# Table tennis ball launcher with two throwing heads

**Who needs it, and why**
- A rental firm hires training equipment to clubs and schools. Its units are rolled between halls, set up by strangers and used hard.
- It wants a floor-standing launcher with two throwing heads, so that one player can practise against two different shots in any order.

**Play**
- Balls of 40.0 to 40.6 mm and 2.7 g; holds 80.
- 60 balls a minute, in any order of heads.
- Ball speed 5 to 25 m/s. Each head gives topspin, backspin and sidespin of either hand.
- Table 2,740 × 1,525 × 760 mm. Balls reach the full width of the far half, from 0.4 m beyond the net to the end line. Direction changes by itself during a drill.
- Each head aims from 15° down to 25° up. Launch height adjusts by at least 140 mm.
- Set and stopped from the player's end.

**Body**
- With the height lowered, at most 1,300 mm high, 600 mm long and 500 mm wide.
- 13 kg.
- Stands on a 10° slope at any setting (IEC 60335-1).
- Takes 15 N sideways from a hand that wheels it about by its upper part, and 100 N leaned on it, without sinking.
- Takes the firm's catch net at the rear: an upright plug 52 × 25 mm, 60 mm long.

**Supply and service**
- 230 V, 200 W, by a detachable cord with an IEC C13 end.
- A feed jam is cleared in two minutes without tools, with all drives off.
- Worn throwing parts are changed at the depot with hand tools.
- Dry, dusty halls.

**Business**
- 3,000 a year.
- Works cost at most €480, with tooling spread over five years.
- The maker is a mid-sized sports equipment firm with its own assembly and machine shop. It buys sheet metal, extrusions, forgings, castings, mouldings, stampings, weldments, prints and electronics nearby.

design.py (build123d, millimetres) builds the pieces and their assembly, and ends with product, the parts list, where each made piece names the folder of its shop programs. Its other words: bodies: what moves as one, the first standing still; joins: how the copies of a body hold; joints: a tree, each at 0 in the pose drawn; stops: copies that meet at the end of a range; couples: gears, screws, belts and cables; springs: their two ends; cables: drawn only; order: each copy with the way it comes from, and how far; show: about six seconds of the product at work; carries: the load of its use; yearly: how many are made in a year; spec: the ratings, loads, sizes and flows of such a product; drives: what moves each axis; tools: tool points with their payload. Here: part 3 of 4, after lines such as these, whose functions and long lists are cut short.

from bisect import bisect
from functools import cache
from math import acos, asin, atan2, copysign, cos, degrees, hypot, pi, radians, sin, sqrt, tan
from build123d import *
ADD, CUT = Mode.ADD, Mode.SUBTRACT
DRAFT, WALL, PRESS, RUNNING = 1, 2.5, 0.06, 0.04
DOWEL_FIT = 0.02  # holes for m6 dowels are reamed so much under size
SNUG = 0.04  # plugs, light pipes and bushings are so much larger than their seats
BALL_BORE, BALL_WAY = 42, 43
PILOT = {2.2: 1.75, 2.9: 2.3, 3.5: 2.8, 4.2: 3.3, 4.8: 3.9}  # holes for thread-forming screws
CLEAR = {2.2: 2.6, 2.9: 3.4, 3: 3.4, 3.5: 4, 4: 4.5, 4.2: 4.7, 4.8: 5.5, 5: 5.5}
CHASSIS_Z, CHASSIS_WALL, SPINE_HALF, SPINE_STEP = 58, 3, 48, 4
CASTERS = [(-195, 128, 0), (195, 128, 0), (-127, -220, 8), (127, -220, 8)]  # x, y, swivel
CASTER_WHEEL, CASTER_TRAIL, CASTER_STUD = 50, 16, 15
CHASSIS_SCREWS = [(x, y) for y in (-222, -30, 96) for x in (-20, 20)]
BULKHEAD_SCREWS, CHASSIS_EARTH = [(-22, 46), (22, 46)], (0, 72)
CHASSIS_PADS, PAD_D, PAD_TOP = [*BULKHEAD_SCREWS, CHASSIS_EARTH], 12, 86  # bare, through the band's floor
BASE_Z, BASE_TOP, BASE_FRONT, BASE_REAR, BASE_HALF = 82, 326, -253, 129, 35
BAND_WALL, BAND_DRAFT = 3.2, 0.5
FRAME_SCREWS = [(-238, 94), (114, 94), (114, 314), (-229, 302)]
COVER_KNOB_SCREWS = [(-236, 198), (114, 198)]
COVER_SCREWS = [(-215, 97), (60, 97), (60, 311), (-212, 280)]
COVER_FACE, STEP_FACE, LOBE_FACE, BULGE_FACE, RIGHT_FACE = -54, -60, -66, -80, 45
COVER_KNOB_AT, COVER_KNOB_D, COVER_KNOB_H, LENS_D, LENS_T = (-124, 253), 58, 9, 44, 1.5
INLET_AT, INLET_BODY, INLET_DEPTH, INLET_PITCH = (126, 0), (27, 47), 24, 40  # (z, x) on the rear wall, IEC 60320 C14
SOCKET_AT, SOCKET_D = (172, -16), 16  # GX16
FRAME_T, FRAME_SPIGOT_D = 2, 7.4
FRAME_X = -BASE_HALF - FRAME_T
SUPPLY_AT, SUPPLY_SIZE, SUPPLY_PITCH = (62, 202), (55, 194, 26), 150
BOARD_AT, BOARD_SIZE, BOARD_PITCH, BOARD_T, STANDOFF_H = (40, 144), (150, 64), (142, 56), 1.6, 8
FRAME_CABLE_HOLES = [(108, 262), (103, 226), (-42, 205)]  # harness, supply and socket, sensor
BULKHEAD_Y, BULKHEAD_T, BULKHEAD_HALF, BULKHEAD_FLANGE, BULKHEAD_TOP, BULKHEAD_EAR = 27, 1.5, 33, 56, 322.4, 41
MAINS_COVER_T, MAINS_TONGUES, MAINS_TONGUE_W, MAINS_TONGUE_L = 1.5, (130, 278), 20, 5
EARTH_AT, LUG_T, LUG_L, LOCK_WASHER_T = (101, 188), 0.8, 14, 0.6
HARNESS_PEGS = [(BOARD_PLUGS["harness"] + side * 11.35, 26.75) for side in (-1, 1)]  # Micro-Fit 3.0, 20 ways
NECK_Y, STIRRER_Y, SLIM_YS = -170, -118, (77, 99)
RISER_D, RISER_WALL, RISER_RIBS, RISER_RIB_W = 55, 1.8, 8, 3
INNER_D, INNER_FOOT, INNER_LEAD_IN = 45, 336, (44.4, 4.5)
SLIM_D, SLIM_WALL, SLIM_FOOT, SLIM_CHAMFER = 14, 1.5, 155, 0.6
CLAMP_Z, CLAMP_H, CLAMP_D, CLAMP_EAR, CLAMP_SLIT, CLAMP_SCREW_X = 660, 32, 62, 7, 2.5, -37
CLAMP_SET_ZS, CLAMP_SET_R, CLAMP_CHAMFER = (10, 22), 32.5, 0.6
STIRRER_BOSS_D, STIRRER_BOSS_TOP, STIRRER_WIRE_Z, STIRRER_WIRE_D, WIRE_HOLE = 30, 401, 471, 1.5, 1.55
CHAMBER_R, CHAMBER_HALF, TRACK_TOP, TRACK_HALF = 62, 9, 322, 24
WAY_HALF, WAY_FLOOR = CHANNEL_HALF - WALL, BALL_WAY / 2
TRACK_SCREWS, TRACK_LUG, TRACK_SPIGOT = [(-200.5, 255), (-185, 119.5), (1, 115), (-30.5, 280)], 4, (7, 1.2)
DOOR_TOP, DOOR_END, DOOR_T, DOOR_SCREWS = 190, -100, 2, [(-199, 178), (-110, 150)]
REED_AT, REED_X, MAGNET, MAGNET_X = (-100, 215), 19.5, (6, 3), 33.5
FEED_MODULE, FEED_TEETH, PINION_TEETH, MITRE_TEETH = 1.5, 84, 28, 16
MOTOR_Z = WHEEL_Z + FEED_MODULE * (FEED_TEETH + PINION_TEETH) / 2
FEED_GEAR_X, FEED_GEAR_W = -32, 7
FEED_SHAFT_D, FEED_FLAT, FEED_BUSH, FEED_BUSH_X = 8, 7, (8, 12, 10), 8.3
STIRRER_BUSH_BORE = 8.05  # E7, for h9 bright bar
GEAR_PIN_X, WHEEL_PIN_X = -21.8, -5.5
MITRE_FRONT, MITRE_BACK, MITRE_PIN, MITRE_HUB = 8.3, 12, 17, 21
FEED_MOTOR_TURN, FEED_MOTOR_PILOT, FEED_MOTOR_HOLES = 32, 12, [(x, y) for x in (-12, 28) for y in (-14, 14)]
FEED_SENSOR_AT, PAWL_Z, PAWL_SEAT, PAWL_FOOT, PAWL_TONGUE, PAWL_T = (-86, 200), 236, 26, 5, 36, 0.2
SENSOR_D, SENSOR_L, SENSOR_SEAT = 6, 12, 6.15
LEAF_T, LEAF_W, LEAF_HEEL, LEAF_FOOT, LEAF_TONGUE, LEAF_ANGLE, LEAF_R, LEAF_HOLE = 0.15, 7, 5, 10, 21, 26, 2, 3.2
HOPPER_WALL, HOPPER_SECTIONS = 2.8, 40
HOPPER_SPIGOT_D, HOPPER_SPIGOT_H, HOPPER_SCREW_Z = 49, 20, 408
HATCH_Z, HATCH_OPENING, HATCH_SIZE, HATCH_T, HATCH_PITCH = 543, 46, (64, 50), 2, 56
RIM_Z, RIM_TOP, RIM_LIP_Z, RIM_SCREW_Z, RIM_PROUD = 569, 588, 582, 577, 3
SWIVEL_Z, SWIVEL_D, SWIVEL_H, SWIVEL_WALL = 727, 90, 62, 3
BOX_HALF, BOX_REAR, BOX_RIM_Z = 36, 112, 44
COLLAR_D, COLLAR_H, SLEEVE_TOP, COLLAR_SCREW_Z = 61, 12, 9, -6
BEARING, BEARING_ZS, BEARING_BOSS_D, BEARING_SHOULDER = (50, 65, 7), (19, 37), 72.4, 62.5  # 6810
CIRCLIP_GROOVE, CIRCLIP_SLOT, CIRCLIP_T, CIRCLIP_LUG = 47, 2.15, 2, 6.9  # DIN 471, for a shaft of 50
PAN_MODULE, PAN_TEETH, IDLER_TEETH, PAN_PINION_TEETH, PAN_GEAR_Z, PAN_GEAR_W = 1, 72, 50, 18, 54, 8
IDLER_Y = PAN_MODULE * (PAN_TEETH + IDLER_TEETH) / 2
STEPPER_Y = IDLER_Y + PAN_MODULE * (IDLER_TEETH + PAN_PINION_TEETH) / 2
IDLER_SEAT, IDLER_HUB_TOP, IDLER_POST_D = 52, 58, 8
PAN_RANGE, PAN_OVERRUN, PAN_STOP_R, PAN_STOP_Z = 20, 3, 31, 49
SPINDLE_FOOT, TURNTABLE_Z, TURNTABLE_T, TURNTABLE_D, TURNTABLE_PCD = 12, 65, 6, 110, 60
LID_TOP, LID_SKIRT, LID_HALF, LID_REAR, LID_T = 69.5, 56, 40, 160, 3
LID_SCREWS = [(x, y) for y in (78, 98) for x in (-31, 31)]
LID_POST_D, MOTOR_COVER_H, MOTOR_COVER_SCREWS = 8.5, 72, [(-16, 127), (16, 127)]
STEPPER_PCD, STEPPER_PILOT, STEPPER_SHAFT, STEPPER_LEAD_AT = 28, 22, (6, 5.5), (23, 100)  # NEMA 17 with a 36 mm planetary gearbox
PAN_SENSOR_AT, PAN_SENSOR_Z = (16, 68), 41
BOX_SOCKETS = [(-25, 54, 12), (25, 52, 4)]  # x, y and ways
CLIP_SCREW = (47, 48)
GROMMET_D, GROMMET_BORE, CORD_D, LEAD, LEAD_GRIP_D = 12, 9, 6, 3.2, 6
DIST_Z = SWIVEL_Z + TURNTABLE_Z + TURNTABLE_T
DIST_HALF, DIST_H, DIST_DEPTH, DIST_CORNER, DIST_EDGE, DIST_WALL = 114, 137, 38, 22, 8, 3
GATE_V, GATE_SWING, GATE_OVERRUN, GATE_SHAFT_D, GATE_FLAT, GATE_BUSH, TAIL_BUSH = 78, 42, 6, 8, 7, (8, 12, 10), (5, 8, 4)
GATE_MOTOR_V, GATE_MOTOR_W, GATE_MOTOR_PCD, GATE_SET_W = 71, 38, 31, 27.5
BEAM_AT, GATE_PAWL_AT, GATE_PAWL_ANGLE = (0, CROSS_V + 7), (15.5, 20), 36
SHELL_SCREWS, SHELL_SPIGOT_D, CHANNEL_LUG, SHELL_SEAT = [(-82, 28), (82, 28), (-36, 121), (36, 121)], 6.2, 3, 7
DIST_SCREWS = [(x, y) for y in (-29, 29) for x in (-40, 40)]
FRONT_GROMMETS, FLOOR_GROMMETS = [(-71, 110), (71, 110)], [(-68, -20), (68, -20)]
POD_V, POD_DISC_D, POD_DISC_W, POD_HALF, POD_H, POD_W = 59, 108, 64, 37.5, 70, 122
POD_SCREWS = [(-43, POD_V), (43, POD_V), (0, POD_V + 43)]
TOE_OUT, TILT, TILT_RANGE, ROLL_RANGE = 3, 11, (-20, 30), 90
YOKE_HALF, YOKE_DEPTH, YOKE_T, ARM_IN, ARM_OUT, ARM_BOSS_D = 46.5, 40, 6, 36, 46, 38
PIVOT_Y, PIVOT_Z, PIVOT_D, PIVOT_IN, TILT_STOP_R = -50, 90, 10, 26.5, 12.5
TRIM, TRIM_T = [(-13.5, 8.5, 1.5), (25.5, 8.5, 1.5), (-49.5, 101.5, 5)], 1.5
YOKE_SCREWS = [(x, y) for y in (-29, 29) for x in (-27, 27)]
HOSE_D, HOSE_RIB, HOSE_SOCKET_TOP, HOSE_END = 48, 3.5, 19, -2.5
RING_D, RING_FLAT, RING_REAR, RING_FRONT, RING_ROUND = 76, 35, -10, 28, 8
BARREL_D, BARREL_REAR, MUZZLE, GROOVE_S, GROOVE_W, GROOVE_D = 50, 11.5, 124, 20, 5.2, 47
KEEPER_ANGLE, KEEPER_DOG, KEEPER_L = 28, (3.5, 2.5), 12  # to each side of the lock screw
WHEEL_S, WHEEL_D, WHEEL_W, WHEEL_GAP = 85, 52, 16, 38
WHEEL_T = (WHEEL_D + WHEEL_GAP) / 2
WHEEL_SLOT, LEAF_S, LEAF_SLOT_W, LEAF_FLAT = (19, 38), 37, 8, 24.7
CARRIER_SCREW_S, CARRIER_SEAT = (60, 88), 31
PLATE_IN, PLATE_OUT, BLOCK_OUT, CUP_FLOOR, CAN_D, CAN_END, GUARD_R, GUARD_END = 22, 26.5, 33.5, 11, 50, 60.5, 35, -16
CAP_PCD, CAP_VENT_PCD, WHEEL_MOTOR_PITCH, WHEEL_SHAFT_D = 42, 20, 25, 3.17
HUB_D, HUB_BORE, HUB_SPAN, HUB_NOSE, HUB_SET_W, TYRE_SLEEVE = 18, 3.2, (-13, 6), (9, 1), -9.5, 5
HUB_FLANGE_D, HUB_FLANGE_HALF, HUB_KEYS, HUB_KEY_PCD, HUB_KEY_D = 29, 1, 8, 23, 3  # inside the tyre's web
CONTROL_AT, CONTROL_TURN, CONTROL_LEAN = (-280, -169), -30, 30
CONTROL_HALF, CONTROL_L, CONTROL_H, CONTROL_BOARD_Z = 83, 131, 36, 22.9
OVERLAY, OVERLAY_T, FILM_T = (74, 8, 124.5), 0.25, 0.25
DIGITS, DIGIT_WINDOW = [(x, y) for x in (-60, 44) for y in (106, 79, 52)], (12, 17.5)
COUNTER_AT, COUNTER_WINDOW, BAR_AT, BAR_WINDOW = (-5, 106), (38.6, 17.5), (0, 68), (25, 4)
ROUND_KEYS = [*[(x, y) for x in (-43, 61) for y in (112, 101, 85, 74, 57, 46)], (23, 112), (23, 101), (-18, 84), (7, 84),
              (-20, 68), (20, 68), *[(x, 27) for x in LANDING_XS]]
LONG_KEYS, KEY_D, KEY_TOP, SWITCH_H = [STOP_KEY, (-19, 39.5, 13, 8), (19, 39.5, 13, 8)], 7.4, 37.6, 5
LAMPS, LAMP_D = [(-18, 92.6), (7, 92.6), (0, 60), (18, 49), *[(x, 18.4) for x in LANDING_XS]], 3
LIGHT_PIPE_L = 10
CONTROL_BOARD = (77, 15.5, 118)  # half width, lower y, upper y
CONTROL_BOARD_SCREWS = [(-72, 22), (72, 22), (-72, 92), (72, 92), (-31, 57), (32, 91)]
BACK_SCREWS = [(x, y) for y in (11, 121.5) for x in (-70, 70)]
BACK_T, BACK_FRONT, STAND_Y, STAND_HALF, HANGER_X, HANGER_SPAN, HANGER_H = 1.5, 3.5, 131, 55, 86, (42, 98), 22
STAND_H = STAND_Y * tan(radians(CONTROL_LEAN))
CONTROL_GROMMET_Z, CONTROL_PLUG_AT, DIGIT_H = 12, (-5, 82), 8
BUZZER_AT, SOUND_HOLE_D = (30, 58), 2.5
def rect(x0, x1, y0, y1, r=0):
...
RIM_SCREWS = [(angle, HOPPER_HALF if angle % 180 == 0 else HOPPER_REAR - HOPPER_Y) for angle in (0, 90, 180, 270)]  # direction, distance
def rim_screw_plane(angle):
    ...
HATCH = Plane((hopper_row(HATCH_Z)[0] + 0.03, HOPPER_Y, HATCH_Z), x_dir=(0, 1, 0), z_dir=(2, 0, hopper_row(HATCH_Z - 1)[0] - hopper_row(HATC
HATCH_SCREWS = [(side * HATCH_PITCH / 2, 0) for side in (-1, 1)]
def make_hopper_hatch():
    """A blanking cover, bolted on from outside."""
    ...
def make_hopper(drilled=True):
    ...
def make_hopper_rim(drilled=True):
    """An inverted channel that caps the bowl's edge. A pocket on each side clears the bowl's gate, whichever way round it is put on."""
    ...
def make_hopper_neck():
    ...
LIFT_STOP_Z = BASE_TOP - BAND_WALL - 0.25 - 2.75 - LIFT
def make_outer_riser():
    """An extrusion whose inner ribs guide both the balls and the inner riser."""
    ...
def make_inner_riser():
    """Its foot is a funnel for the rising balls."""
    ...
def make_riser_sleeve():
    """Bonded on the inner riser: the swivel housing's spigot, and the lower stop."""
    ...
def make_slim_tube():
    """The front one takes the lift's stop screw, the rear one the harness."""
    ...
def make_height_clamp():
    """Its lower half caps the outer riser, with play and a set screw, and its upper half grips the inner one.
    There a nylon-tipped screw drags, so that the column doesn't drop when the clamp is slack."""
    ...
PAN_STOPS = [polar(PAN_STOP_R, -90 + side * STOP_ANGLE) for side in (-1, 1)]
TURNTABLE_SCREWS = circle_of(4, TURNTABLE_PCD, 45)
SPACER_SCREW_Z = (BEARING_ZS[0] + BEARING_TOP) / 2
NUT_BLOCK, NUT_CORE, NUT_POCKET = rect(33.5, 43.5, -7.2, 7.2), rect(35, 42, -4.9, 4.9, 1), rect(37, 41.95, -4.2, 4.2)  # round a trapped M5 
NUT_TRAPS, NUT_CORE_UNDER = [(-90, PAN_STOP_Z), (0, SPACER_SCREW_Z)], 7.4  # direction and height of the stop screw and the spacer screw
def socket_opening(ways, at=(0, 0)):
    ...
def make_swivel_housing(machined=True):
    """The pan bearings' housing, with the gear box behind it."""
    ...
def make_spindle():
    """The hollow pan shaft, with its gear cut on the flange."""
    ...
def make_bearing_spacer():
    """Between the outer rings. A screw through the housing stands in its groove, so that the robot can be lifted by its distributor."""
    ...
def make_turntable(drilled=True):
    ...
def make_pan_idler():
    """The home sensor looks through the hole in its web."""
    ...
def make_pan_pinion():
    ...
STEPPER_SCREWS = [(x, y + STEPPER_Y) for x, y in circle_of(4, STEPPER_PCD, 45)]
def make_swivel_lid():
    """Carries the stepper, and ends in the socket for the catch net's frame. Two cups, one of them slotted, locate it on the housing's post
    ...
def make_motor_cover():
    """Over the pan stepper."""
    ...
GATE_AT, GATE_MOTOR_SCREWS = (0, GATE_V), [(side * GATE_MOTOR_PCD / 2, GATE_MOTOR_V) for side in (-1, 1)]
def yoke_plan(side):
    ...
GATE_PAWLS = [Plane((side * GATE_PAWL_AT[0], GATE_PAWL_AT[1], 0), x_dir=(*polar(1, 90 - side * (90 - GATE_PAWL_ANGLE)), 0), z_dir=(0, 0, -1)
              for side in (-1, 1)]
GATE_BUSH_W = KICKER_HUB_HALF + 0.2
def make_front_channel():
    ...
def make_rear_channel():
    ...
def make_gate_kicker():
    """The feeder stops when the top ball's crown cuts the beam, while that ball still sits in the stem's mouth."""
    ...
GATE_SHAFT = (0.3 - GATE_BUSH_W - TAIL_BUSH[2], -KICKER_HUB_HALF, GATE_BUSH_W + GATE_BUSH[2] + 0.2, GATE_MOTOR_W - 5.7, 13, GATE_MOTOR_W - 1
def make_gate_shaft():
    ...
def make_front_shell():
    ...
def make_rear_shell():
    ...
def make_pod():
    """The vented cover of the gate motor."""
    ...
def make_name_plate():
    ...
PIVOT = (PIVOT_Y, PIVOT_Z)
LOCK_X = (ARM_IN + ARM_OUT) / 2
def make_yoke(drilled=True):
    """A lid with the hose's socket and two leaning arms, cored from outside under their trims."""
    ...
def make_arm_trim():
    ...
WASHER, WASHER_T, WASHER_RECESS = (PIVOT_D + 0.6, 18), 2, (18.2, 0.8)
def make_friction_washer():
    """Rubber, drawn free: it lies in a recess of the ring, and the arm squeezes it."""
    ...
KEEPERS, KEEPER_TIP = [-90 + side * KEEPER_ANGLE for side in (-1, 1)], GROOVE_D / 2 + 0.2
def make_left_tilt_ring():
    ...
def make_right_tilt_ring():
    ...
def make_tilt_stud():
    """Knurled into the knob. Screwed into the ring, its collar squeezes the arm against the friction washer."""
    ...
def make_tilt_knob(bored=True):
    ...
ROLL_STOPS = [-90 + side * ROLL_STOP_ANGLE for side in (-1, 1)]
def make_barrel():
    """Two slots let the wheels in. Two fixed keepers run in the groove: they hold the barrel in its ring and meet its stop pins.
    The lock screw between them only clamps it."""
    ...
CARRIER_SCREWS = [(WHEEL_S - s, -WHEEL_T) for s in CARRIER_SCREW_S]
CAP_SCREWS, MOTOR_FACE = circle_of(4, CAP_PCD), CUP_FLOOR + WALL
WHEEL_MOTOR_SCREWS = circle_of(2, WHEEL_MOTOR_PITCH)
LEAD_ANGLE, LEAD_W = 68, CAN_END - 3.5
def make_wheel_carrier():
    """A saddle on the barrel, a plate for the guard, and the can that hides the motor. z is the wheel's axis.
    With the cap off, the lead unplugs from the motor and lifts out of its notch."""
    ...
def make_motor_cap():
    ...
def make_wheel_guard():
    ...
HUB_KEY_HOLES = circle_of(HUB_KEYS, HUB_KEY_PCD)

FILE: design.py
@cache
def make_wheel_hub():
    (near, far), (nose, high) = HUB_SPAN, HUB_NOSE
    with BuildPart() as hub:
        turned([(HUB_BORE, near), (nose - 0.6, near), (nose, near + 0.3), (nose, near + high), (HUB_D - 1, near + high), (HUB_D, near + high + 0.5),
                (HUB_D, -HUB_FLANGE_HALF), (HUB_FLANGE_D, -HUB_FLANGE_HALF), (HUB_FLANGE_D, HUB_FLANGE_HALF), (HUB_D, HUB_FLANGE_HALF),
                (HUB_D, far), (HUB_BORE, far)])
        holes(HUB_KEY_HOLES, HUB_KEY_D, -HUB_FLANGE_HALF, HUB_FLANGE_HALF)
        holes(ORIGIN, 3, 0, HUB_D, plane=radial(0, HUB_SET_W))
    return hub.part


@cache
def make_wheel_tyre():
    """Urethane, moulded on the hub: tread, web and sleeve. The web runs through the holes of the hub's flange."""
    half, rim, sleeve = WHEEL_W / 2, WHEEL_D - 12, HUB_D + 7
    with BuildPart() as tyre:
        side = [(WHEEL_D - 0.3, half, 1), (rim + 1, half, 1), (rim, 2.5, 1), (sleeve, 2.5, 1), (sleeve - 1, TYRE_SLEEVE), (HUB_D, TYRE_SLEEVE)]
        turned([*[(p[0], -p[1], *p[2:]) for p in side[::-1]], (WHEEL_D, 0), *side])
        holes(ORIGIN, HUB_FLANGE_D, -HUB_FLANGE_HALF, HUB_FLANGE_HALF)
        bosses(HUB_KEY_HOLES, HUB_KEY_D, -HUB_FLANGE_HALF, HUB_FLANGE_HALF, 0)
    return tyre.part


# ---------------------------------------------------------------- control box

CASE = rect(-CONTROL_HALF, CONTROL_HALF, 0, CONTROL_L, 5)
CASE_UNDER, CONTROL_BOARD_TOP = CONTROL_H - WALL, CONTROL_BOARD_Z + BOARD_T
WINDOWS = [*[centred(*at, *DIGIT_WINDOW, 0.6) for at in DIGITS], centred(*COUNTER_AT, *COUNTER_WINDOW, 0.6), centred(*BAR_AT, *BAR_WINDOW, 0.6)]
KEY_CUTS, KEY_HOLE = [inset(centred(*key, 1.5), -0.2) for key in LONG_KEYS], KEY_D + 0.4
OVERLAY_OUTLINE = rect(-OVERLAY[0], OVERLAY[0], *OVERLAY[1:], 1.5)


def panel_openings(windows=WINDOWS, lamps=LAMPS):
    """Windows, lamp holes and key holes, the same in case and overlay."""
    with BuildSketch() as openings:
        for corners in windows + KEY_CUTS:
            add(outline(corners))
        for points, d in ((ROUND_KEYS, KEY_HOLE), (lamps, LAMP_D)):
            for at in points:
                add(Pos(*at) * Face(Wire.make_circle(d / 2)))
    return openings.sketch


@cache
def make_control_case(drilled=True):
    with BuildPart() as case:
        pad(CASE, 0, CONTROL_H, edge=3)
        pocket(inset(CASE, WALL), 0, CASE_UNDER, edge=0.8)
        bosses(CONTROL_BOARD_SCREWS, 6.2, CASE_UNDER + 1, CONTROL_BOARD_TOP)
        bosses(BACK_SCREWS, 6.6, CASE_UNDER + 1, 0, 0.6)
        pilots(CONTROL_BOARD_SCREWS, 2.9, CONTROL_BOARD_TOP, CASE_UNDER)
        holes(BACK_SCREWS, 2.5, 0, 24, 0.5)
        extrude(Plane.XY.offset(CASE_UNDER) * panel_openings(), WALL, dir=(0, 0, 1), mode=CUT)
        if drilled:
            holes([(CONTROL_GROMMET_Z, 0)], GROMMET_D, CONTROL_L - 5, CONTROL_L + 1, plane=Plane.ZX)
    return case.part


@cache
def make_overlay():
    with BuildPart() as overlay:
        extrude(outline(OVERLAY_OUTLINE) - panel_openings(), OVERLAY_T, dir=(0, 0, 1))
    return overlay.part


@cache
def make_window_film():
    """Clear, under the overlay: it closes the windows and the lamp holes."""
    with BuildPart() as film:
        extrude(outline(OVERLAY_OUTLINE) - panel_openings([], []), FILM_T, dir=(0, 0, 1))
    return film.part


@cache
def make_keypad():
    """A silicone mat; each key has a plunger over its switch, and sleeves on the case's bosses stand on the board."""
    mat, (half, low, high) = CASE_UNDER - 1, CONTROL_BOARD
    with BuildPart() as keypad:
        pad(rect(-half, half, low, high, 3), mat, CASE_UNDER, 0)
        bosses(ROUND_KEYS, KEY_D, CASE_UNDER, KEY_TOP)
        for key in LONG_KEYS:
            pad(centred(*key, 1.5), CASE_UNDER, KEY_TOP)
        fillet(edges_at(keypad.part, KEY_TOP), 0.8)
        bosses(ROUND_KEYS + [key[:2] for key in LONG_KEYS], 3.6, mat, CONTROL_BOARD_TOP + SWITCH_H + 0.3, 2)
        bosses(CONTROL_BOARD_SCREWS, 8.6, mat, CONTROL_BOARD_TOP)
        holes(CONTROL_BOARD_SCREWS, 6.2, CASE_UNDER, CONTROL_BOARD_TOP, 1)
        holes(LAMPS, LAMP_D, mat, CASE_UNDER)
        for corners in WINDOWS:
            pocket(inset(corners, -0.9), mat, CASE_UNDER, 0)
    return keypad.part


BACK_HALF = CONTROL_HALF - 2
BACK_REAR = CONTROL_L - 3
HANGER_SLOT = (sum(HANGER_SPAN) / 2 + 3, 6, 9)  # y, width, depth
SOUND_HOLES = [BUZZER_AT, *[polar(5.5, 60 * k, BUZZER_AT) for k in range(6)]]


@cache
def make_control_back():
    """Closes the case; its rear flange is the stand. The notch in its side flange takes the screw of a holder, which is not part of this set."""
    t, r = BACK_T, BACK_T
    with BuildPart() as back:
        pad(rect(-BACK_HALF, BACK_HALF, BACK_FRONT, BACK_REAR, 4), -t, 0, 0)
        pad([(BACK_REAR, -t, 0), (STAND_Y, -t, r), (STAND_Y, -STAND_H, 0), (STAND_Y + t, -STAND_H, 0), (STAND_Y + t, 0, r + t), (BACK_REAR, 0, 0)],
            -STAND_HALF, STAND_HALF, 0, plane=Plane.YZ)
        pad([(BACK_HALF, -t, 0), (HANGER_X + t, -t, r + t), (HANGER_X + t, HANGER_H, 0), (HANGER_X, HANGER_H, 0), (HANGER_X, 0, r), (BACK_HALF, 0, 0)],
            -HANGER_SPAN[1], -HANGER_SPAN[0], 0, plane=Plane.XZ)
        pocket(centred(HANGER_SLOT[0], HANGER_H, HANGER_SLOT[1], 2 * HANGER_SLOT[2], 2), HANGER_X, HANGER_X + t, 0, plane=Plane.YZ)
        holes(BACK_SCREWS, CLEAR[2.9], -t, 0)
        holes(SOUND_HOLES, SOUND_HOLE_D, -t, 0)
    return back.part


def board(corners, screws):
    with BuildPart() as blank:
        pad(corners, 0, BOARD_T, 0)
        holes(screws, 3.2, 0, BOARD_T)
    return blank.part


@cache
def make_control_board():
    return board(rect(-CONTROL_BOARD[0], CONTROL_BOARD[0], *CONTROL_BOARD[1:]), CONTROL_BOARD_SCREWS)


@cache
def make_drive_board():
    return board(centred(0, 0, *BOARD_SIZE), grid((0, 0), *BOARD_PITCH) + HARNESS_PEGS)


# ---------------------------------------------------------------- bought parts

def spun(profile):
    with BuildPart() as part:
        turned(profile)
    return part.part


@cache
def tapping(d, length):
    head, high = 1.9 * d, 0.83 * d
    return spun([(0, -length), (0.2 * d, -length), (d, 0.8 * d - length), (d, 0), (head, 0), (head, 0.58 * high), (0.65 * head, high), (0, high)])


@cache
def button(d, length):
    return spun([(0, -length), (0.77 * d, -length), (d, 0.12 * d - length), (d, 0), (1.9 * d, 0), (1.9 * d, 0.08 * d), (1.72 * d, 0.22 * d),
                 (0.77 * d, 0.55 * d), (0, 0.55 * d)])


@cache
def headed(d, length, head, high, edge=0.4):
    return spun([(0, -length), (0.77 * d, -length), (d, 0.12 * d - length), (d, 0), (head, 0), (head, high - edge), (head - 2 * edge, high), (0, high)])


@cache
def countersunk(d, length):
    return spun([(0, -length), (0.8 * d, -length), (d, 0.1 * d - length), (d, -0.62 * d), (2.24 * d, 0), (0, 0)])


@cache
def set_screw(d, length):
    return spun([(0, -length), (0.77 * d, -length), (d, 0.12 * d - length), (d, 0), (0, 0)])


@cache
def dog_screw(d, length, dog, tip):
    return spun([(0, -length), (dog, -length), (dog, tip - length), (0.8 * d, tip - length), (d, tip + 0.1 * d - length), (d, 0), (0, 0)])


@cache
def nut(d, across, high, collar=0):
    with BuildPart() as part:
        with BuildSketch():
            RegularPolygon(across / 2, 6, major_radius=False)
        extrude(amount=high)
        if collar:
            bosses(ORIGIN, 0.94 * across, high, high + collar, 14)
        holes(ORIGIN, d, 0, high + collar)
    return part.part


M3_LOCK_NUT, M4_LOCK_NUT = (3, 5.5, 2.4, 1.6), (4, 7, 3.2, 1.8)


@cache
def push_on_ring():
    d = STEPPER_SHAFT[0]
    return spun([(d, -1.3), (d + 0.4, -1.3), (d + 2.5, -0.25), (d + 6.5, -0.25), (d + 6.5, 0), (d + 2.3, 0), (d, -1.1)])


@cache
def dowel(d, length, chamfer=0):
    c = chamfer or d / 10
    return spun([(0, 0), (d - 2 * c, 0), (d, c), (d, length - c), (d - 2 * c, length), (0, length)])


@cache
def ring(bore, d, length, z=0):
    return spun([(bore, z), (d, z), (d, z + length), (bore, z + length)])


@cache
def clip(groove, d, t, gap):
    with BuildPart() as part:
        turned([(groove, 0), (d, 0), (d, t), (groove, t)])
        pocket(rect(-gap / 2, gap / 2, 0, d), 0, t, 0)
    return part.part


@cache
def circlip():
    with BuildPart() as part:
        turned([(CIRCLIP_GROOVE, 0), (56, 0), (56, CIRCLIP_T), (CIRCLIP_GROOVE, CIRCLIP_T)])
        lugs = [polar((CIRCLIP_GROOVE + CIRCLIP_LUG) / 2, 90 + side * 12) for side in (-1, 1)]
        bosses(lugs, CIRCLIP_LUG - 0.1, 0, CIRCLIP_T, 0)
        holes(lugs, 2.5, 0, CIRCLIP_T)
        pocket(rect(-3, 3, 0, 56), 0, CIRCLIP_T, 0)
    return part.part

def knurled(d, length, head, high):
    with BuildPart() as screw:
        add(headed(d, length, head, high, 0.8))
        holes(circle_of(24, head + 0.6), 1.6, 0, high)
    return screw.part


@cache
def knob_screw():
    with BuildPart() as screw:
        add(headed(5, 16, 22, 9, 1.5))
        turned([(11, 9), (12, 8.2), (15, 8.2), (16, 9)], CUT)
        pocket(centred(0, 0, 11, 1.5), 9, 7.5, 0)
    return screw.part


@cache
def grommet(d=GROMMET_D, bore=GROMMET_BORE):
    return spun([(bore, -3.5), (d - 0.6, -3.5), (d, -3), (d, 0), (1.25 * d, 0), (1.25 * d, 1.5, 0.8), (bore, 1.5)])


@cache
def grip(d, bore):
    """A nylon bushing that pinches its cable; its barb snaps in behind a 2.5 mm wall."""
    return spun([(bore, -4.6), (d - 0.5, -4.6), (d + 0.7, -2.9), (d + 0.7, -2.65), (d, -2.65), (d, 0), (1.25 * d, 0), (1.25 * d, 1.5, 0.8), (bore, 1.5)])


@cache
def tube_bush():
    """Nylon, with a bell mouth for the harness to bend over."""
    bore = SLIM_D - 2 * SLIM_WALL
    return spun([(bore - 2, 3), (bore - 2, -3, 1.5), (SLIM_D - 0.4, -3, 0.7), (SLIM_D - 0.4, 0), (bore + SNUG, 0), (bore + SNUG, 3)])


@cache
def caster_stem():
    with BuildPart() as stem:
        turned([(0, -24), (8, -24), (8, -5), (15, -5), (15, -3), (0, -3)])
        with BuildSketch(Plane.XY.offset(-3)):
            RegularPolygon(6.5, 6, major_radius=False)
        extrude(amount=3)
        bosses(ORIGIN, 8, 0, CASTER_STUD, 0)
    return stem.part


@cache
def caster_body():
    """Twin wheels under a hood, with a brake pedal behind; z = 0 is the chassis' underside."""
    r, axle = CASTER_WHEEL / 2, [(CASTER_TRAIL, CASTER_WHEEL / 2 - CHASSIS_Z)]
    with BuildPart() as caster:
        for side in (-1, 1):
            wheel = tapered(axle[0], CASTER_WHEEL, side * 8, side * 18, 0, Plane.YZ)
            add(wheel.fillet(3, edges_at(wheel, side * 18, Plane.YZ)))
            bosses(axle, 36, side * 18, side * 19, 45, Plane.YZ)
        bosses(axle, 38, -8, 8, 0, Plane.YZ)
        pad([(CASTER_TRAIL - r - 2, axle[0][1], 0), (CASTER_TRAIL + r + 2, axle[0][1], 0), (CASTER_TRAIL + r + 2, -6, r + 1.5),
             (CASTER_TRAIL - r - 2, -6, r + 1.5)], -14, 14, 0, plane=Plane.YZ)
        pad(rect(CASTER_TRAIL + r - 8, CASTER_TRAIL + r + 9, -24, -20, 1), -10, 10, 0, plane=Plane.YZ)  # the brake's pedal
        bosses(ORIGIN, 18, -38, -5, 0)
        holes(ORIGIN, 8.1, -5, -24)
    return caster.part


@cache
def feed_motor():
    """Worm gearmotor; its face is z = 0 and its shaft points to +z."""
    with BuildPart() as motor:
        pad(rect(-18, 34, -19, 19, 5), 0, -26, 0)
        bosses([(0, -14.5)], 28, 34, 70, 0, Plane.YZ)
        bosses(ORIGIN, FEED_MOTOR_PILOT, 0, FRAME_T, 0)
        holes(ORIGIN, FEED_SHAFT_D + 0.1, FRAME_T, -10)
        holes(FEED_MOTOR_HOLES, 3, 0, -7)
    return motor.part


@cache
def motor_shaft(d, across, inside, flat_from, length, pin_at=0):
    with BuildPart() as shaft:
        bosses(ORIGIN, d, -inside, flat_from, 0)
        extrude(Plane.XY.offset(flat_from) * flatted(d, across), length - flat_from, dir=(0, 0, 1))
        if pin_at:
            holes(ORIGIN, 2 - DOWEL_FIT, -d, d, plane=radial(0, pin_at))
    return shaft.part


def keyed(w, h):
    """The section of a plug: one corner is cut off, so that it goes in one way only."""
    return [(-w / 2, -h / 2, 0), (w / 2, -h / 2, 0), (w / 2, h / 2 - 1.5, 0), (w / 2 - 1.5, h / 2, 0), (-w / 2, h / 2, 0)]


PLUG_H = 7.5
STEPPER_SOCKET = Plane((0, -21, -58), x_dir=(1, 0, 0), z_dir=(0, -1, 0))
GATE_MOTOR_SOCKET = Plane((0, GATE_MOTOR_V - GATE_V - 10, 62), x_dir=(1, 0, 0), z_dir=(0, 0, 1))
WHEEL_MOTOR_SOCKET = Plane((*polar(11, -LEAD_ANGLE), -38), x_dir=(*polar(1, 90 - LEAD_ANGLE), 0), z_dir=(0, 0, -1))


def motor_socket(plane, ways):
    """JST XH, 2.5 pitch."""
    pad(centred(0, 0, 2.5 * ways + 2.4, 5.8), 0, PLUG_H - 1.5, 0, plane=plane)
    pocket(keyed(2.5 * ways + 0.8, 4.2), PLUG_H, 1, 0, plane=plane)


@cache
def motor_plug(ways):
    with BuildPart() as plug:
        pad(keyed(2.5 * ways + 0.8 + SNUG, 4.2 + SNUG), 1, PLUG_H, 0)
    return plug.part


BOX_SOCKET_DEPTH, BOX_PLUG_OUT = 16, 7


@cache
def box_socket(ways):
    """Micro-Fit 3.0; a barb at each end snaps in behind the box's floor."""
    opening = socket_opening(ways)
    with BuildPart() as socket:
        pad(opening, 0, -BOX_SOCKET_DEPTH, 0)
        pad(inset(opening, -1.2), 0, 1.2, 0)
        end, behind = opening[2][1], -SWIVEL_WALL - 0.1
        pad(mirrored([(end, behind - 4, 0), (end + 0.5, behind - 0.3, 0), (end + 0.5, behind, 0)]), -2, 2, 0, plane=Plane.YZ)
        pocket(keyed(6, 1.5 * ways + 1), 1.2, -9, 0)
    return socket.part


@cache
def box_plug(ways):
    with BuildPart() as plug:
        pad(keyed(6 + SNUG, 1.5 * ways + 1 + SNUG), -9, BOX_PLUG_OUT, 0)
    return plug.part


@cache
def stepper():
    """NEMA 17 behind its planetary gearbox."""
    with BuildPart() as motor:
        bosses(ORIGIN, 36, 0, -33, 0)
        pad(centred(0, 0, 42, 42, 5), -33, -67, 0)
        bosses(ORIGIN, STEPPER_PILOT, 0, 2, 0)
        holes(ORIGIN, STEPPER_SHAFT[0] + 0.1, 2, -15)
        holes(circle_of(4, STEPPER_PCD, 45), 3, 0, -6)
        motor_socket(STEPPER_SOCKET, 4)
    return motor.part


@cache
def gate_motor():
    """37 mm spur gearmotor with an encoder on its tail; its shaft, on the origin, is off its centre."""
    centre = [(0, GATE_MOTOR_V - GATE_V)]
    with BuildPart() as motor:
        bosses(centre, 37, 0, 24, 0)
        bosses(centre, 34, 24, GATE_MOTOR_SOCKET.origin.Z, 0)
        bosses(ORIGIN, 12, 0, -5, 0)
        holes(ORIGIN, 6.1, -5, 10)
        holes([(x, y - GATE_V) for x, y in GATE_MOTOR_SCREWS], 3, 0, 6)
        motor_socket(GATE_MOTOR_SOCKET, 6)
    return motor.part


@cache
def wheel_motor():
    with BuildPart() as motor:
        turned([(3.25, -30), (0, -30), (0, -41), (10, -41), (10, -38), (35.8, -38, 1), (35.8, 0, 1), (13, 0), (13, 3), (3.25, 3)])
        holes(WHEEL_MOTOR_SCREWS, 3, 0, -5)
        motor_socket(WHEEL_MOTOR_SOCKET, 2)
    return motor.part


@cache
def supply():
    with BuildPart() as box:
        pad(centred(0, 0, *SUPPLY_SIZE[:2], 1), 0, SUPPLY_SIZE[2], 0)
        holes([(0, side * SUPPLY_PITCH / 2) for side in (-1, 1)], 3, 0, 6)
    return box.part


@cache
def mains_inlet():
    with BuildPart() as inlet:
        pad(centred(0, 0, INLET_BODY[0] + 4, 58, 3), 0, 3, 0)
        pad(centred(0, 0, INLET_PITCH + 8, 12, 5), 0, 3, 0)
        pad(centred(0, 0, *INLET_BODY, 1), 0, -INLET_DEPTH, 0)
        pocket(centred(0, -9, 17, 24, 2), 3, -12, 0)
        pad(centred(0, 14, 19, 12, 1), 3, 6, 0)
        holes([(side * INLET_PITCH / 2, 0) for side in (-1, 1)], CLEAR[3], 0, 3)
    return inlet.part


@cache
def control_socket():
    with BuildPart() as socket:
        bosses(ORIGIN, SOCKET_D + 3, 0, 1.5, 0)
        bosses(ORIGIN, SOCKET_D, -12, 7, 0)
        holes(ORIGIN, 12.5, 7, -3)
    return socket.part


@cache
def control_plug():
    return spun([(0, -3), (12.5, -3), (12.5, 7), (18, 7), (18, 16), (15, 17), (15, 30), (11, 35), (0, 35)])


@cache
def lug():
    with BuildPart() as terminal:
        bosses(ORIGIN, 9.5, 0, LUG_T, 0)
        pad(rect(0, LUG_L, -2, 2), 0, LUG_T, 0)
        bosses([(0, 2.2)], 4, 8, LUG_L, 0, Plane.YZ)
        holes(ORIGIN, 5.3, 0, LUG_T)
    return terminal.part


@cache
def harness_clip():
    with BuildPart() as saddle_clip:
        pad(rect(-4, 13, -18, 4, 3), 0, 3, 0)
        bosses(ORIGIN, 7, 0, 7, 0)
        holes(ORIGIN, PILOT[2.2], 0, 7)
    return saddle_clip.part


@cache
def bar_light_pipe():
    with BuildPart() as pipe:
        pad(inset(centred(0, 0, *BAR_WINDOW, 0.6), -SNUG / 2), 0, LIGHT_PIPE_L, 0)
    return pipe.part


HOSE_TURN = 90 - TILT
HOSE_R = (RING_REAR * sin(radians(HOSE_TURN)) - PIVOT_Y) / (1 - cos(radians(HOSE_TURN)))
HOSE_RISE = PIVOT_Z + RING_REAR * cos(radians(HOSE_TURN)) - HOSE_R * sin(radians(HOSE_TURN)) - YOKE_T
HOSE_ARC = HOSE_R * radians(HOSE_TURN)


def hose_plane(along):
    """Square to the hose, so far from its foot."""
    turn = min(max(along - HOSE_RISE, 0), HOSE_ARC) / HOSE_R
    past = max(along - HOSE_RISE - HOSE_ARC, 0)
    way = Vector(0, -sin(turn), cos(turn))
    return Plane(Vector(0, HOSE_R * (cos(turn) - 1), YOKE_T + min(along, HOSE_RISE) + HOSE_R * sin(turn)) + way * past, x_dir=(1, 0, 0), z_dir=way)


@cache
def neck_hose():
    """A close-wound spring, as it lies between yoke and ring."""
    first, last = HOSE_SOCKET_TOP - YOKE_T, HOSE_RISE + HOSE_ARC
    count = 2 * round((last - first) / HOSE_RIB)
    stations = [(0, 0), *[(first + (last - first) * k / count, k % 2) for k in range(count + 1)], (last + HOSE_END - RING_REAR, 0)]
    with BuildPart() as hose:
        add(Solid.make_loft([Wire.make_circle(HOSE_D / 2 - 0.3 * dip, hose_plane(s)) for s, dip in stations], ruled=True))
        add(Solid.make_loft([Wire.make_circle(BALL_WAY / 2, hose_plane(s)) for s, dip in stations if not dip], ruled=True), mode=CUT)
    return hose.part


# ---------------------------------------------------------------- places

SIDE = Plane.YZ.location
SWIVEL = Pos(0, 0, SWIVEL_Z)
FRONT = Pos(0, 0, DIST_Z) * Plane.XZ.location
GATE = FRONT * Pos(*GATE_AT) * Rot(Z=GATE_SWING)
GATE_AXLE = GATE * Rot(Z=90)
YOKES = [Pos(0, 0, DIST_Z + DIST_H) * yoke_plan(side) for side in (-1, 1)]
HEADS = [yoke * Pos(0, *PIVOT) * Rot(X=90 - TILT) for yoke in YOKES]
WHEELS = [head * Rot(Z=turn) * Pos(0, WHEEL_T, WHEEL_S) * Rot(Y=90) for head in HEADS for turn in (0, 180)]  # upper, lower, upper, lower
CONTROL = Pos(*CONTROL_AT) * Rot(Z=CONTROL_TURN) * Rot(X=CONTROL_LEAN)
FEED_AXLE = SIDE * Pos(*WHEEL_AT)
FEED_MOTOR = SIDE * Pos(*MOTOR_AT, FRAME_X)
STIRRER = Pos(0, STIRRER_Y) * Rot(Z=180 / MITRE_TEETH)
STEPPER = SWIVEL * Pos(0, STEPPER_Y, LID_TOP) * Rot(X=180)
REAR_WALL = SIDE * REARWARD.offset(BASE_REAR).location
DRIVE_BOARD = SIDE * Pos(*BOARD_AT, -BASE_HALF - STANDOFF_H) * Rot(Y=180)
HARNESS_CLIP = SWIVEL * Pos(-BOX_HALF + SWIVEL_WALL + 0.15, *CLIP_SCREW) * Rot(Y=-0.6) * SIDE
FLIP = Rot(X=180)
SIDES = (-1, 1)


def facing(way):
    """Turns a part's +z to a direction."""
    return Plane((0, 0, 0), z_dir=way).location


def up(place, points, z):
    return [place * Pos(*at, z) for at in points]


def down(place, points, z):
    return [place * Pos(*at, z) * FLIP for at in points]


def lateral(head, side, x, s=0):
    """On a head's pivot line, or s before it, pointing out to one side."""
    return head * Pos(side * x, 0, s) * facing((side, 0, 0))


def band_wall(x):
    return BAND_WALL + (BASE_HALF - abs(x)) * tan(radians(BAND_DRAFT)) + 0.02


def band_floor(x, y):
    return Pos(x, y, BASE_Z + band_wall(x))


GROMMETS = [*down(Pos(0, 0, DIST_Z), FLOOR_GROMMETS, 0), *up(FRONT, FRONT_GROMMETS, DIST_DEPTH), *down(SIDE, FRAME_CABLE_HOLES, FRAME_X)]
SOCKETS = [(SWIVEL * Pos(x, y) * FLIP, ways) for x, y, ways in BOX_SOCKETS]
GATE_MOTOR = FRONT * Pos(*GATE_AT, GATE_MOTOR_W)
WHEEL_MOTORS = [wheel * Pos(0, 0, MOTOR_FACE) * FLIP for wheel in WHEELS]
PAN_PLUG, GATE_PLUG = STEPPER * STEPPER_SOCKET.location, GATE_MOTOR * GATE_MOTOR_SOCKET.location
WHEEL_PLUGS = [motor * WHEEL_MOTOR_SOCKET.location for motor in WHEEL_MOTORS]
CORD_GRIP = CONTROL * Pos(0, CONTROL_L - CONTROL_GROMMET_Z * tan(radians(DRAFT)), CONTROL_GROMMET_Z) * Rot(X=DRAFT - 90)
SENSORS = [SIDE * Pos(*FEED_SENSOR_AT, CHAMBER_HALF + 0.2), SWIVEL * Pos(*PAN_SENSOR_AT, PAN_SENSOR_Z + SENSOR_L) * FLIP]
BEAM = [FRONT * Pos(*BEAM_AT, WAY_FLOOR + 0.2), FRONT * Pos(*BEAM_AT, -WAY_FLOOR - 0.2) * FLIP]
PAWLS = [SIDE * TRACK_PAWL.offset(PAWL_SEAT).location, *[FRONT * plane.offset(PAWL_SEAT).location for plane in GATE_PAWLS]]
LEAVES = [head * Pos(0, LEAF_FLAT, LEAF_S) * Plane.ZX.location for head in HEADS]
MITRES = [SIDE * Pos(*MOTOR_AT) * FLIP, STIRRER * Pos(0, 0, MOTOR_Z)]
LUGS = [SIDE * Pos(*EARTH_AT, -BASE_HALF) * Rot(Z=-90), Pos(*CHASSIS_EARTH, PAD_TOP) * Rot(Z=180)]
CASTER_PLACES = [Pos(x, y, CHASSIS_Z) * Rot(Z=turn) for x, y, turn in CASTERS]
RIM_PLACES = [rim_screw_plane(angle).offset(reach + RIM_PROUD - 0.1).location for angle, reach in RIM_SCREWS]
RIM_GRIP = RIM_PROUD + HOPPER_WALL + 0.07
TRIMS = [yoke * SIDE * Pos(0, 0, ARM_OUT - 1 if side > 0 else 1 - ARM_OUT - TRIM_T) for yoke in YOKES for side in SIDES]

if __name__ == "__main__":
    assembly = Compound(children=[
        Pos() * make_chassis(),  # Chassis-1
        *[place * caster_stem() for place in CASTER_PLACES],  # Caster stem
        *[place * caster_body() for place in CASTER_PLACES],  # Caster
        SIDE * make_base_band(),  # Base band-1
        *[band_floor(*at) * button(5, 16) for at in CHASSIS_SCREWS],  # Chassis screw
        *[place * ring(5, 6, 8, -8) for place in up(SIDE, COVER_KNOB_SCREWS, BASE_HALF)],  # Cover insert
        Pos() * make_deck(),  # Deck-1
        Pos() * make_bulkhead(),  # Bulkhead-1
        *[place * tapping(4.8, 16) for place in down(Pos(), BULKHEAD_SCREWS, BULKHEAD_TOP - BULKHEAD_T)],  # Deck screw
        *[Pos(*at, PAD_TOP + BULKHEAD_T) * button(5, 16) for at in BULKHEAD_SCREWS],  # Bulkhead screw
        SIDE * Pos(0, 0, BASE_HALF) * make_mains_cover(),  # Mains cover-1
        *[place * tapping(4.8, 16) for place in up(SIDE, MAINS_COVER_SCREWS, BASE_HALF + MAINS_COVER_T)],  # Mains cover screw
        SIDE * make_left_cover(),  # Left cover-1
        *[place * tapping(3.5, 13) for place in up(SIDE, COVER_SCREWS, -BASE_HALF)],  # Cover screw
        SIDE * Pos(*COVER_KNOB_AT, BULGE_FACE) * FLIP * make_cover_knob(),  # Cover knob-1
        SIDE * Pos(*COVER_KNOB_AT, BULGE_FACE - COVER_KNOB_H + LENS_T) * FLIP * make_knob_lens(),  # Knob lens-1
        *[place * ring(3, 4, 4, -4) for place in (SIDE * Pos(*COVER_KNOB_AT, BULGE_FACE), *PAWLS)],  # Small insert
        SIDE * Pos(*COVER_KNOB_AT, BULGE_FACE + WALL) * button(3, 6),  # Cover knob screw-1
        SIDE * make_right_cover(),  # Right cover-1
        SIDE * Pos(*REED_AT, MAGNET_X) * dowel(*MAGNET, 0.15),  # Cover magnet-1
        *[place * knob_screw() for place in [*up(SIDE, COVER_KNOB_SCREWS, RIGHT_FACE), SWIVEL * radial(-90, PAN_STOP_Z).offset(SWIVEL_D / 2 + 0.48).location]],  # Knob screw
        REAR_WALL * Pos(*INLET_AT) * mains_inlet(),  # Mains inlet-1
        REAR_WALL * Pos(*SOCKET_AT) * control_socket(),  # Control socket-1
        REAR_WALL * Pos(*SOCKET_AT) * control_plug(),  # Control plug-1
        REAR_WALL * Pos(*SOCKET_AT, -band_wall(abs(SOCKET_AT[1]) - 9.5)) * FLIP * nut(SOCKET_D, 19, 3),  # Socket nut-1
        *[place * button(3, 12) for place in up(REAR_WALL, INLET_SCREWS, 3)],  # Inlet screw
        *[place * nut(*M3_LOCK_NUT) for place in down(REAR_WALL, INLET_SCREWS, -band_wall(0))],  # Inlet nut

        SIDE * Pos(0, 0, FRAME_X) * make_frame_plate(),  # Frame plate-1
        *[place * tapping(4.8, 16) for place in down(SIDE, FRAME_SCREWS, FRAME_X)],  # Frame screw
        *[place * lug() for place in LUGS],  # Earth lug
        *[place * ring(5.3, 10, LOCK_WASHER_T, LUG_T) for place in LUGS],  # Earth washer
        LUGS[0] * Pos(0, 0, LUG_T + LOCK_WASHER_T) * button(4, 10),  # Earth screw-1
        LUGS[1] * Pos(0, 0, LUG_T + LOCK_WASHER_T) * button(5, 16),  # Chassis earth screw-1
        SIDE * Pos(*EARTH_AT, FRAME_X) * FLIP * nut(*M4_LOCK_NUT),  # Earth nut-1
        SIDE * Pos(*SUPPLY_AT, -BASE_HALF) * supply(),  # Power supply-1
        *[place * button(3, 6) for place in down(SIDE, SUPPLY_SCREWS, FRAME_X)],  # Supply screw
        *[place * ring(3, 4.2, STANDOFF_H) for place in down(SIDE, BOARD_SCREWS, -BASE_HALF)],  # Standoff
        DRIVE_BOARD * make_drive_board(),  # Drive board-1
        *[place * button(3, 6) for place in down(SIDE, BOARD_SCREWS, -BASE_HALF - STANDOFF_H - BOARD_T)],  # Drive board screw
        FEED_MOTOR * Rot(Z=FEED_MOTOR_TURN) * feed_motor(),  # Feed motor-1
        FEED_MOTOR * motor_shaft(FEED_SHAFT_D, FEED_FLAT, 10, FEED_GEAR_X - FRAME_X, -MITRE_FRONT - FRAME_X, -MITRE_PIN - FRAME_X),  # Feed motor shaft-1
        *[place * button(3, 6) for place in up(SIDE, FEED_MOTOR_SCREWS, -BASE_HALF)],  # Feed motor screw
        SIDE * Pos(*MOTOR_AT, FEED_GEAR_X) * make_feed_pinion(),  # Feed pinion-1
        *[place * make_mitre_gear() for place in MITRES],  # Mitre gear
        *[place * radial(0, MITRE_PIN).offset(-7).location * dowel(2, 14) for place in MITRES],  # Mitre pin
        *[Pos(0, STIRRER_Y, z) * ring(STIRRER_BUSH_BORE, *FEED_BUSH[1:]) for z in (BASE_TOP, STIRRER_BOSS_TOP - FEED_BUSH[2])],  # Stirrer bush
        STIRRER * make_stirrer_rod(),  # Stirrer rod-1
        STIRRER * Pos(0, 0, STIRRER_WIRE_Z) * make_stirrer_wire(),  # Stirrer wire-1
        STIRRER * Pos(0, 0, STIRRER_WIRE_Z + STIRRER_WIRE_D / 2 + 4) * set_screw(3, 4),  # Wire set screw-1
        *[place * clip(CLIP_GROOVE, 12, CLIP_T, 5.3) for place in [*[Pos(0, STIRRER_Y, z + 0.02) for z in ROD_CLIP_ZS], FEED_AXLE * Pos(0, 0, FEED_CLIP_X + 0.05)]],  # Shaft clip
        SIDE * make_left_track(),  # Left track-1
        SIDE * make_right_track(),  # Right track-1
        *[place * tapping(3.5, 13) for place in up(SIDE, TRACK_SCREWS, TRACK_LUG) + down(SIDE, TRACK_SCREWS, FRAME_X)],  # Track screw
        *[place * ring(*FEED_BUSH) for place in down(SIDE, [WHEEL_AT], -FEED_BUSH_X) + up(SIDE, [WHEEL_AT], FEED_BUSH_X)],  # Feed bush
        FEED_AXLE * make_feed_shaft(),  # Feed shaft-1
        FEED_AXLE * make_pocket_wheel(),  # Pocket wheel-1
        FEED_AXLE * Pos(0, 0, FEED_GEAR_X) * make_feed_gear(),  # Feed gear-1
        *[FEED_AXLE * radial(0, x).offset(-8).location * dowel(3, 16) for x in (GEAR_PIN_X, WHEEL_PIN_X)],  # Feed pin
        *[place * make_track_pawl() for place in PAWLS],  # Track pawl
        *[place * Pos(0, 0, PAWL_T) * button(3, 4) for place in PAWLS],  # Pawl screw
        SIDE * Pos(0, 0, DOOR_X) * make_jam_door(),  # Jam door-1
        *[place * ring(4, 5, 6, -6) for place in up(SIDE, DOOR_SCREWS, DOOR_X)],  # Door insert
        *[place * knurled(4, 8, 16, 3.5) for place in up(SIDE, DOOR_SCREWS, DOOR_X + DOOR_T)],  # Door screw
        SIDE * Pos(*REED_AT, REED_X) * dowel(SENSOR_D, SENSOR_L),  # Cover switch-1
        *[place * dowel(SENSOR_D, SENSOR_L) for place in SENSORS],  # Sensor
        *[place * grommet() for place in GROMMETS],  # Grommet

        Pos(0, NECK_Y, BASE_TOP) * make_hopper_neck(),  # Hopper neck-1
        Pos() * make_hopper(),  # Hopper-1
        Pos(0, NECK_Y) * radial(-90, HOPPER_SCREW_Z).offset(RISER_D / 2 + 0.22).location * button(3, 6),  # Hopper screw-1
        HATCH.location * make_hopper_hatch(),  # Hopper hatch-1
        *[place * button(3, 10) for place in up(HATCH.location, HATCH_SCREWS, HATCH_T)],  # Hatch screw
        *[place * nut(*M3_LOCK_NUT) for place in down(HATCH.location, HATCH_SCREWS, -HOPPER_WALL - 0.16)],  # Hatch nut
        Pos() * make_hopper_rim(),  # Hopper rim-1
        *[place * button(3, 10) for place in RIM_PLACES],  # Rim screw
        *[place * Pos(0, 0, -RIM_GRIP) * FLIP * nut(*M3_LOCK_NUT) for place in RIM_PLACES],  # Rim nut

        Pos(0, 0, BASE_TOP) * make_outer_riser(),  # Outer riser-1
        Pos(0, 0, CLAMP_Z) * make_height_clamp(),  # Height clamp-1
        Pos(CLAMP_SCREW_X, -CLAMP_EAR, CLAMP_Z + CLAMP_H / 2) * facing((0, -1, 0)) * headed(5, 14, 8.5, 5),  # Clamp screw-1
        radial(-90, CLAMP_Z + CLAMP_SET_ZS[0]).offset(CLAMP_SET_R).location * set_screw(4, 5),  # Clamp set screw-1
        radial(-90, CLAMP_Z + CLAMP_SET_ZS[1]).offset(CLAMP_SET_R).location * dog_screw(4, 10, 2.5, 1.5),  # Drag screw-1
        Pos(0, 0, INNER_FOOT) * make_inner_riser(),  # Inner riser-1
        Pos(0, 0, CLAMP_Z + CLAMP_H) * make_riser_sleeve(),  # Riser sleeve-1
        *[Pos(0, y, SLIM_FOOT) * make_slim_tube() for y in SLIM_YS],  # Slim tube
        Pos(SLIM_D / 2, SLIM_YS[0], LIFT_STOP_Z) * facing((1, 0, 0)) * headed(3, 14, 5.5, 3, 0.3),  # Lift stop screw-1
        Pos(0, SLIM_YS[1], SLIM_FOOT) * tube_bush(),  # Tube bush-1

        SWIVEL * make_swivel_housing(),  # Swivel housing-1
        SWIVEL * radial(0, COLLAR_SCREW_Z).offset(COLLAR_D / 2 - 0.03).location * ring(4.3, 9, 0.8),  # Collar washer-1
        SWIVEL * radial(0, COLLAR_SCREW_Z).offset(COLLAR_D / 2 + 0.77).location * button(4, 8),  # Collar screw-1
        *[SWIVEL * radial(*trap).offset(NUT_POCKET[0][0] + 0.14).location * nut(5, 8, 4.7) for trap in NUT_TRAPS],  # Stop nut
        *[SWIVEL * Pos(0, 0, z) * ring(BEARING[1] - 4, BEARING[1], BEARING[2]) for z in BEARING_ZS],  # Bearing outer ring
        *[SWIVEL * Pos(0, 0, z) * ring(BEARING[0], BEARING[1] - 4.1, BEARING[2]) for z in BEARING_ZS],  # Bearing inner ring
        SWIVEL * Pos(0, 0, BEARING_ZS[0] + BEARING[2]) * make_bearing_spacer(),  # Bearing spacer-1
        SWIVEL * radial(0, SPACER_SCREW_Z).offset(SWIVEL_D / 2 + 0.22).location * button(5, 16),  # Spacer screw-1
        SWIVEL * make_spindle(),  # Spindle-1
        SWIVEL * Pos(0, 0, BEARING_ZS[0] - CIRCLIP_T) * circlip(),  # Retaining ring-1
        *[place * dowel(4, 16) for place in up(SWIVEL, PAN_STOPS, PAN_STOP_Z - 3.5)],  # Pan stop pin
        SWIVEL * Pos(0, 0, TURNTABLE_Z) * make_turntable(),  # Turntable-1
        *[place * countersunk(4, 14) for place in up(SWIVEL, TURNTABLE_SCREWS, TURNTABLE_Z + TURNTABLE_T - 0.12)],  # Turntable screw
        SWIVEL * Pos(0, IDLER_Y) * make_pan_idler(),  # Pan idler-1
        SWIVEL * Pos(0, IDLER_Y, IDLER_HUB_TOP + 0.2) * ring(5.3, 10, 1),  # Idler washer-1
        SWIVEL * Pos(0, IDLER_Y, IDLER_HUB_TOP + 1.2) * tapping(3.5, 13),  # Idler screw-1
        SWIVEL * Pos(0, STEPPER_Y) * make_pan_pinion(),  # Pan pinion-1
        SWIVEL * Pos(0, STEPPER_Y, PAN_GEAR_Z) * push_on_ring(),  # Pinion ring-1
        SWIVEL * make_swivel_lid(),  # Swivel lid-1
        *[place * tapping(2.9, 13) for place in up(SWIVEL, LID_SCREWS, LID_TOP)],  # Lid screw
        STEPPER * stepper(),  # Pan motor-1
        STEPPER * motor_shaft(*STEPPER_SHAFT, 15, 4, 20),  # Pan motor shaft-1
        PAN_PLUG * motor_plug(4),  # Pan motor plug-1
        *[place * button(3, 6) for place in down(SWIVEL, STEPPER_SCREWS, LID_TOP - LID_T)],  # Pan motor screw
        SWIVEL * Pos(0, 0, LID_TOP) * make_motor_cover(),  # Motor cover-1
        *[place * tapping(2.9, 13) for place in down(SWIVEL, MOTOR_COVER_SCREWS, LID_TOP - LID_T)],  # Motor cover screw
        HARNESS_CLIP * harness_clip(),  # Harness clip-1
        HARNESS_CLIP * Pos(0, 0, -SWIVEL_WALL - 1) * FLIP * tapping(2.2, 9.5),  # Clip screw-1
        SOCKETS[0][0] * box_socket(SOCKETS[0][1]),  # Left socket-1
        SOCKETS[1][0] * box_socket(SOCKETS[1][1]),  # Right socket-1
        SOCKETS[0][0] * box_plug(SOCKETS[0][1]),  # Left plug-1
        SOCKETS[1][0] * box_plug(SOCKETS[1][1]),  # Right plug-1

        FRONT * make_front_shell(),  # Front shell-1
        FRONT * make_rear_shell(),  # Rear shell-1

        *[place * tapping(3.5, 19) for place in down(FRONT, SHELL_SCREWS, -SHELL_SEAT)],  # Shell screw
        *[place * tapping(2.9, 13) for place in down(SWIVEL, DIST_SCREWS, TURNTABLE_Z)],  # Distributor screw
        FRONT * make_front_channel(),  # Front channel-1
        FRONT * make_rear_channel(),  # Rear channel-1
        FRONT * Pos(*GATE_AT, GATE_BUSH_W) * ring(*GATE_BUSH),  # Gate bush-1
        FRONT * Pos(*GATE_AT, -GATE_BUSH_W) * FLIP * ring(*TAIL_BUSH),  # Tail bush-1
        BEAM[0] * dowel(SENSOR_D, SENSOR_L),  # Beam sender-1
        BEAM[1] * dowel(SENSOR_D, SENSOR_L),  # Beam receiver-1
        GATE * make_gate_kicker(),  # Gate kicker-1
        GATE_AXLE * make_gate_shaft(),  # Gate shaft-1
        GATE_AXLE * radial(0, GATE_SET_W).offset(GATE_SHAFT[4] / 2).location * set_screw(3, 4),  # Gate set screw-1
        GATE_MOTOR * gate_motor(),  # Gate motor-1
        GATE_PLUG * motor_plug(6),  # Gate motor plug-1
        GATE_AXLE * Pos(0, 0, GATE_MOTOR_W) * FLIP * motor_shaft(6, 5.5, 10, 6, 15),  # Gate motor shaft-1
        *[place * ring(3.2, 7, 0.5) for place in down(FRONT, GATE_MOTOR_SCREWS, GATE_MOTOR_W - 3)],  # Gate motor washer
        *[place * button(3, 8) for place in down(FRONT, GATE_MOTOR_SCREWS, GATE_MOTOR_W - 3.5)],  # Gate motor screw
        FRONT * make_pod(),  # Pod-1
        *[place * tapping(2.9, 13) for place in down(FRONT, POD_SCREWS, DIST_DEPTH - DIST_WALL)],  # Pod screw
        FRONT * Pos(0, POD_V, POD_W) * make_name_plate(),  # Name plate-1

        *[yoke * make_yoke() for yoke in YOKES],  # Yoke
        *[place * tapping(2.9, 9.5) for yoke in YOKES for place in up(yoke, YOKE_SCREWS, 3)],  # Yoke screw
        *[place * make_arm_trim() for place in TRIMS],  # Arm trim
        *[yoke * neck_hose() for yoke in YOKES],  # Neck spring
        HEADS[0] * make_left_tilt_ring(),  # Left tilt ring-1
        HEADS[1] * make_right_tilt_ring(),  # Right tilt ring-1
        *[lateral(head, side, RING_FLAT - WASHER_RECESS[1]) * make_friction_washer() for head in HEADS for side in SIDES],  # Friction washer
        *[lateral(head, side, ARM_OUT) * make_tilt_stud() for head, side in zip(HEADS, SIDES)],  # Tilt stud
        *[lateral(head, -side, PIVOT_IN) * dowel(PIVOT_D, 20) for head, side in zip(HEADS, SIDES)],  # Lock pin
        *[lateral(head, side, RING_FLAT - 7, TILT_STOP_R) * dowel(4, 12) for head in HEADS for side in SIDES],  # Tilt stop pin
        *[lateral(head, side, ARM_OUT + 1) * make_tilt_knob() for head, side in zip(HEADS, SIDES)],  # Tilt knob
        *[yoke * Pos(-side * LOCK_X, PIVOT_Y, PIVOT_Z + PIVOT_D / 2 + 25) * knurled(5, 25, 20, 5) for yoke, side in zip(YOKES, SIDES)],  # Tilt lock
        *[head * radial(-90, GROOVE_S).offset(GROOVE_D / 2 + 20).location * knurled(5, 20, 20, 5) for head in HEADS],  # Roll lock
        *[head * radial(angle, GROOVE_S).offset(KEEPER_TIP + KEEPER_L).location * dog_screw(5, KEEPER_L, *KEEPER_DOG) for head in HEADS for angle in KEEPERS],  # Barrel keeper
        *[head * make_barrel() for head in HEADS],  # Barrel
        *[head * radial(angle, GROOVE_S).offset(BALL_BORE / 2 - 0.1).location * dowel(3, 4) for head in HEADS for angle in ROLL_STOPS],  # Roll stop pin
        *[place * make_ball_leaf() for place in LEAVES],  # Ball leaf
        *[place * Pos(0, 0, LEAF_T) * button(3, 4) for place in LEAVES],  # Leaf screw
        *[wheel * make_wheel_carrier() for wheel in WHEELS],  # Wheel carrier
        *[wheel * radial(LEAD_ANGLE, LEAD_W).offset(CAN_D / 2 + 0.02).location * grip(LEAD_GRIP_D, LEAD) for wheel in WHEELS],  # Lead grip
        *[place * button(4, 10) for wheel in WHEELS for place in up(wheel, CARRIER_SCREWS, CARRIER_SEAT)],  # Carrier screw
        *[place * wheel_motor() for place in WHEEL_MOTORS],  # Wheel motor
        *[place * motor_shaft(WHEEL_SHAFT_D, 2.8, 30, 15, 26.5) for place in WHEEL_MOTORS],  # Wheel motor shaft
        *[place * motor_plug(2) for place in WHEEL_PLUGS],  # Wheel motor plug
        *[place * button(3, 6) for wheel in WHEELS for place in down(wheel, WHEEL_MOTOR_SCREWS, CUP_FLOOR)],  # Wheel motor screw
        *[wheel * Pos(0, 0, CAN_END) * make_motor_cap() for wheel in WHEELS],  # Motor cap
        *[place * tapping(2.2, 9.5) for wheel in WHEELS for place in up(wheel, CAP_SCREWS, CAN_END + WALL)],  # Cap screw
        *[wheel * make_wheel_hub() for wheel in WHEELS],  # Wheel hub
        *[wheel * make_wheel_tyre() for wheel in WHEELS[::2]],  # Upper tyre
        *[wheel * make_wheel_tyre() for wheel in WHEELS[1::2]],  # Lower tyre
        *[wheel * radial(0, HUB_SET_W).offset(2.8 - WHEEL_SHAFT_D / 2 + 6).location * set_screw(3, 6) for wheel in WHEELS],  # Hub set screw
        *[wheel * make_wheel_guard() for wheel in WHEELS],  # Wheel guard
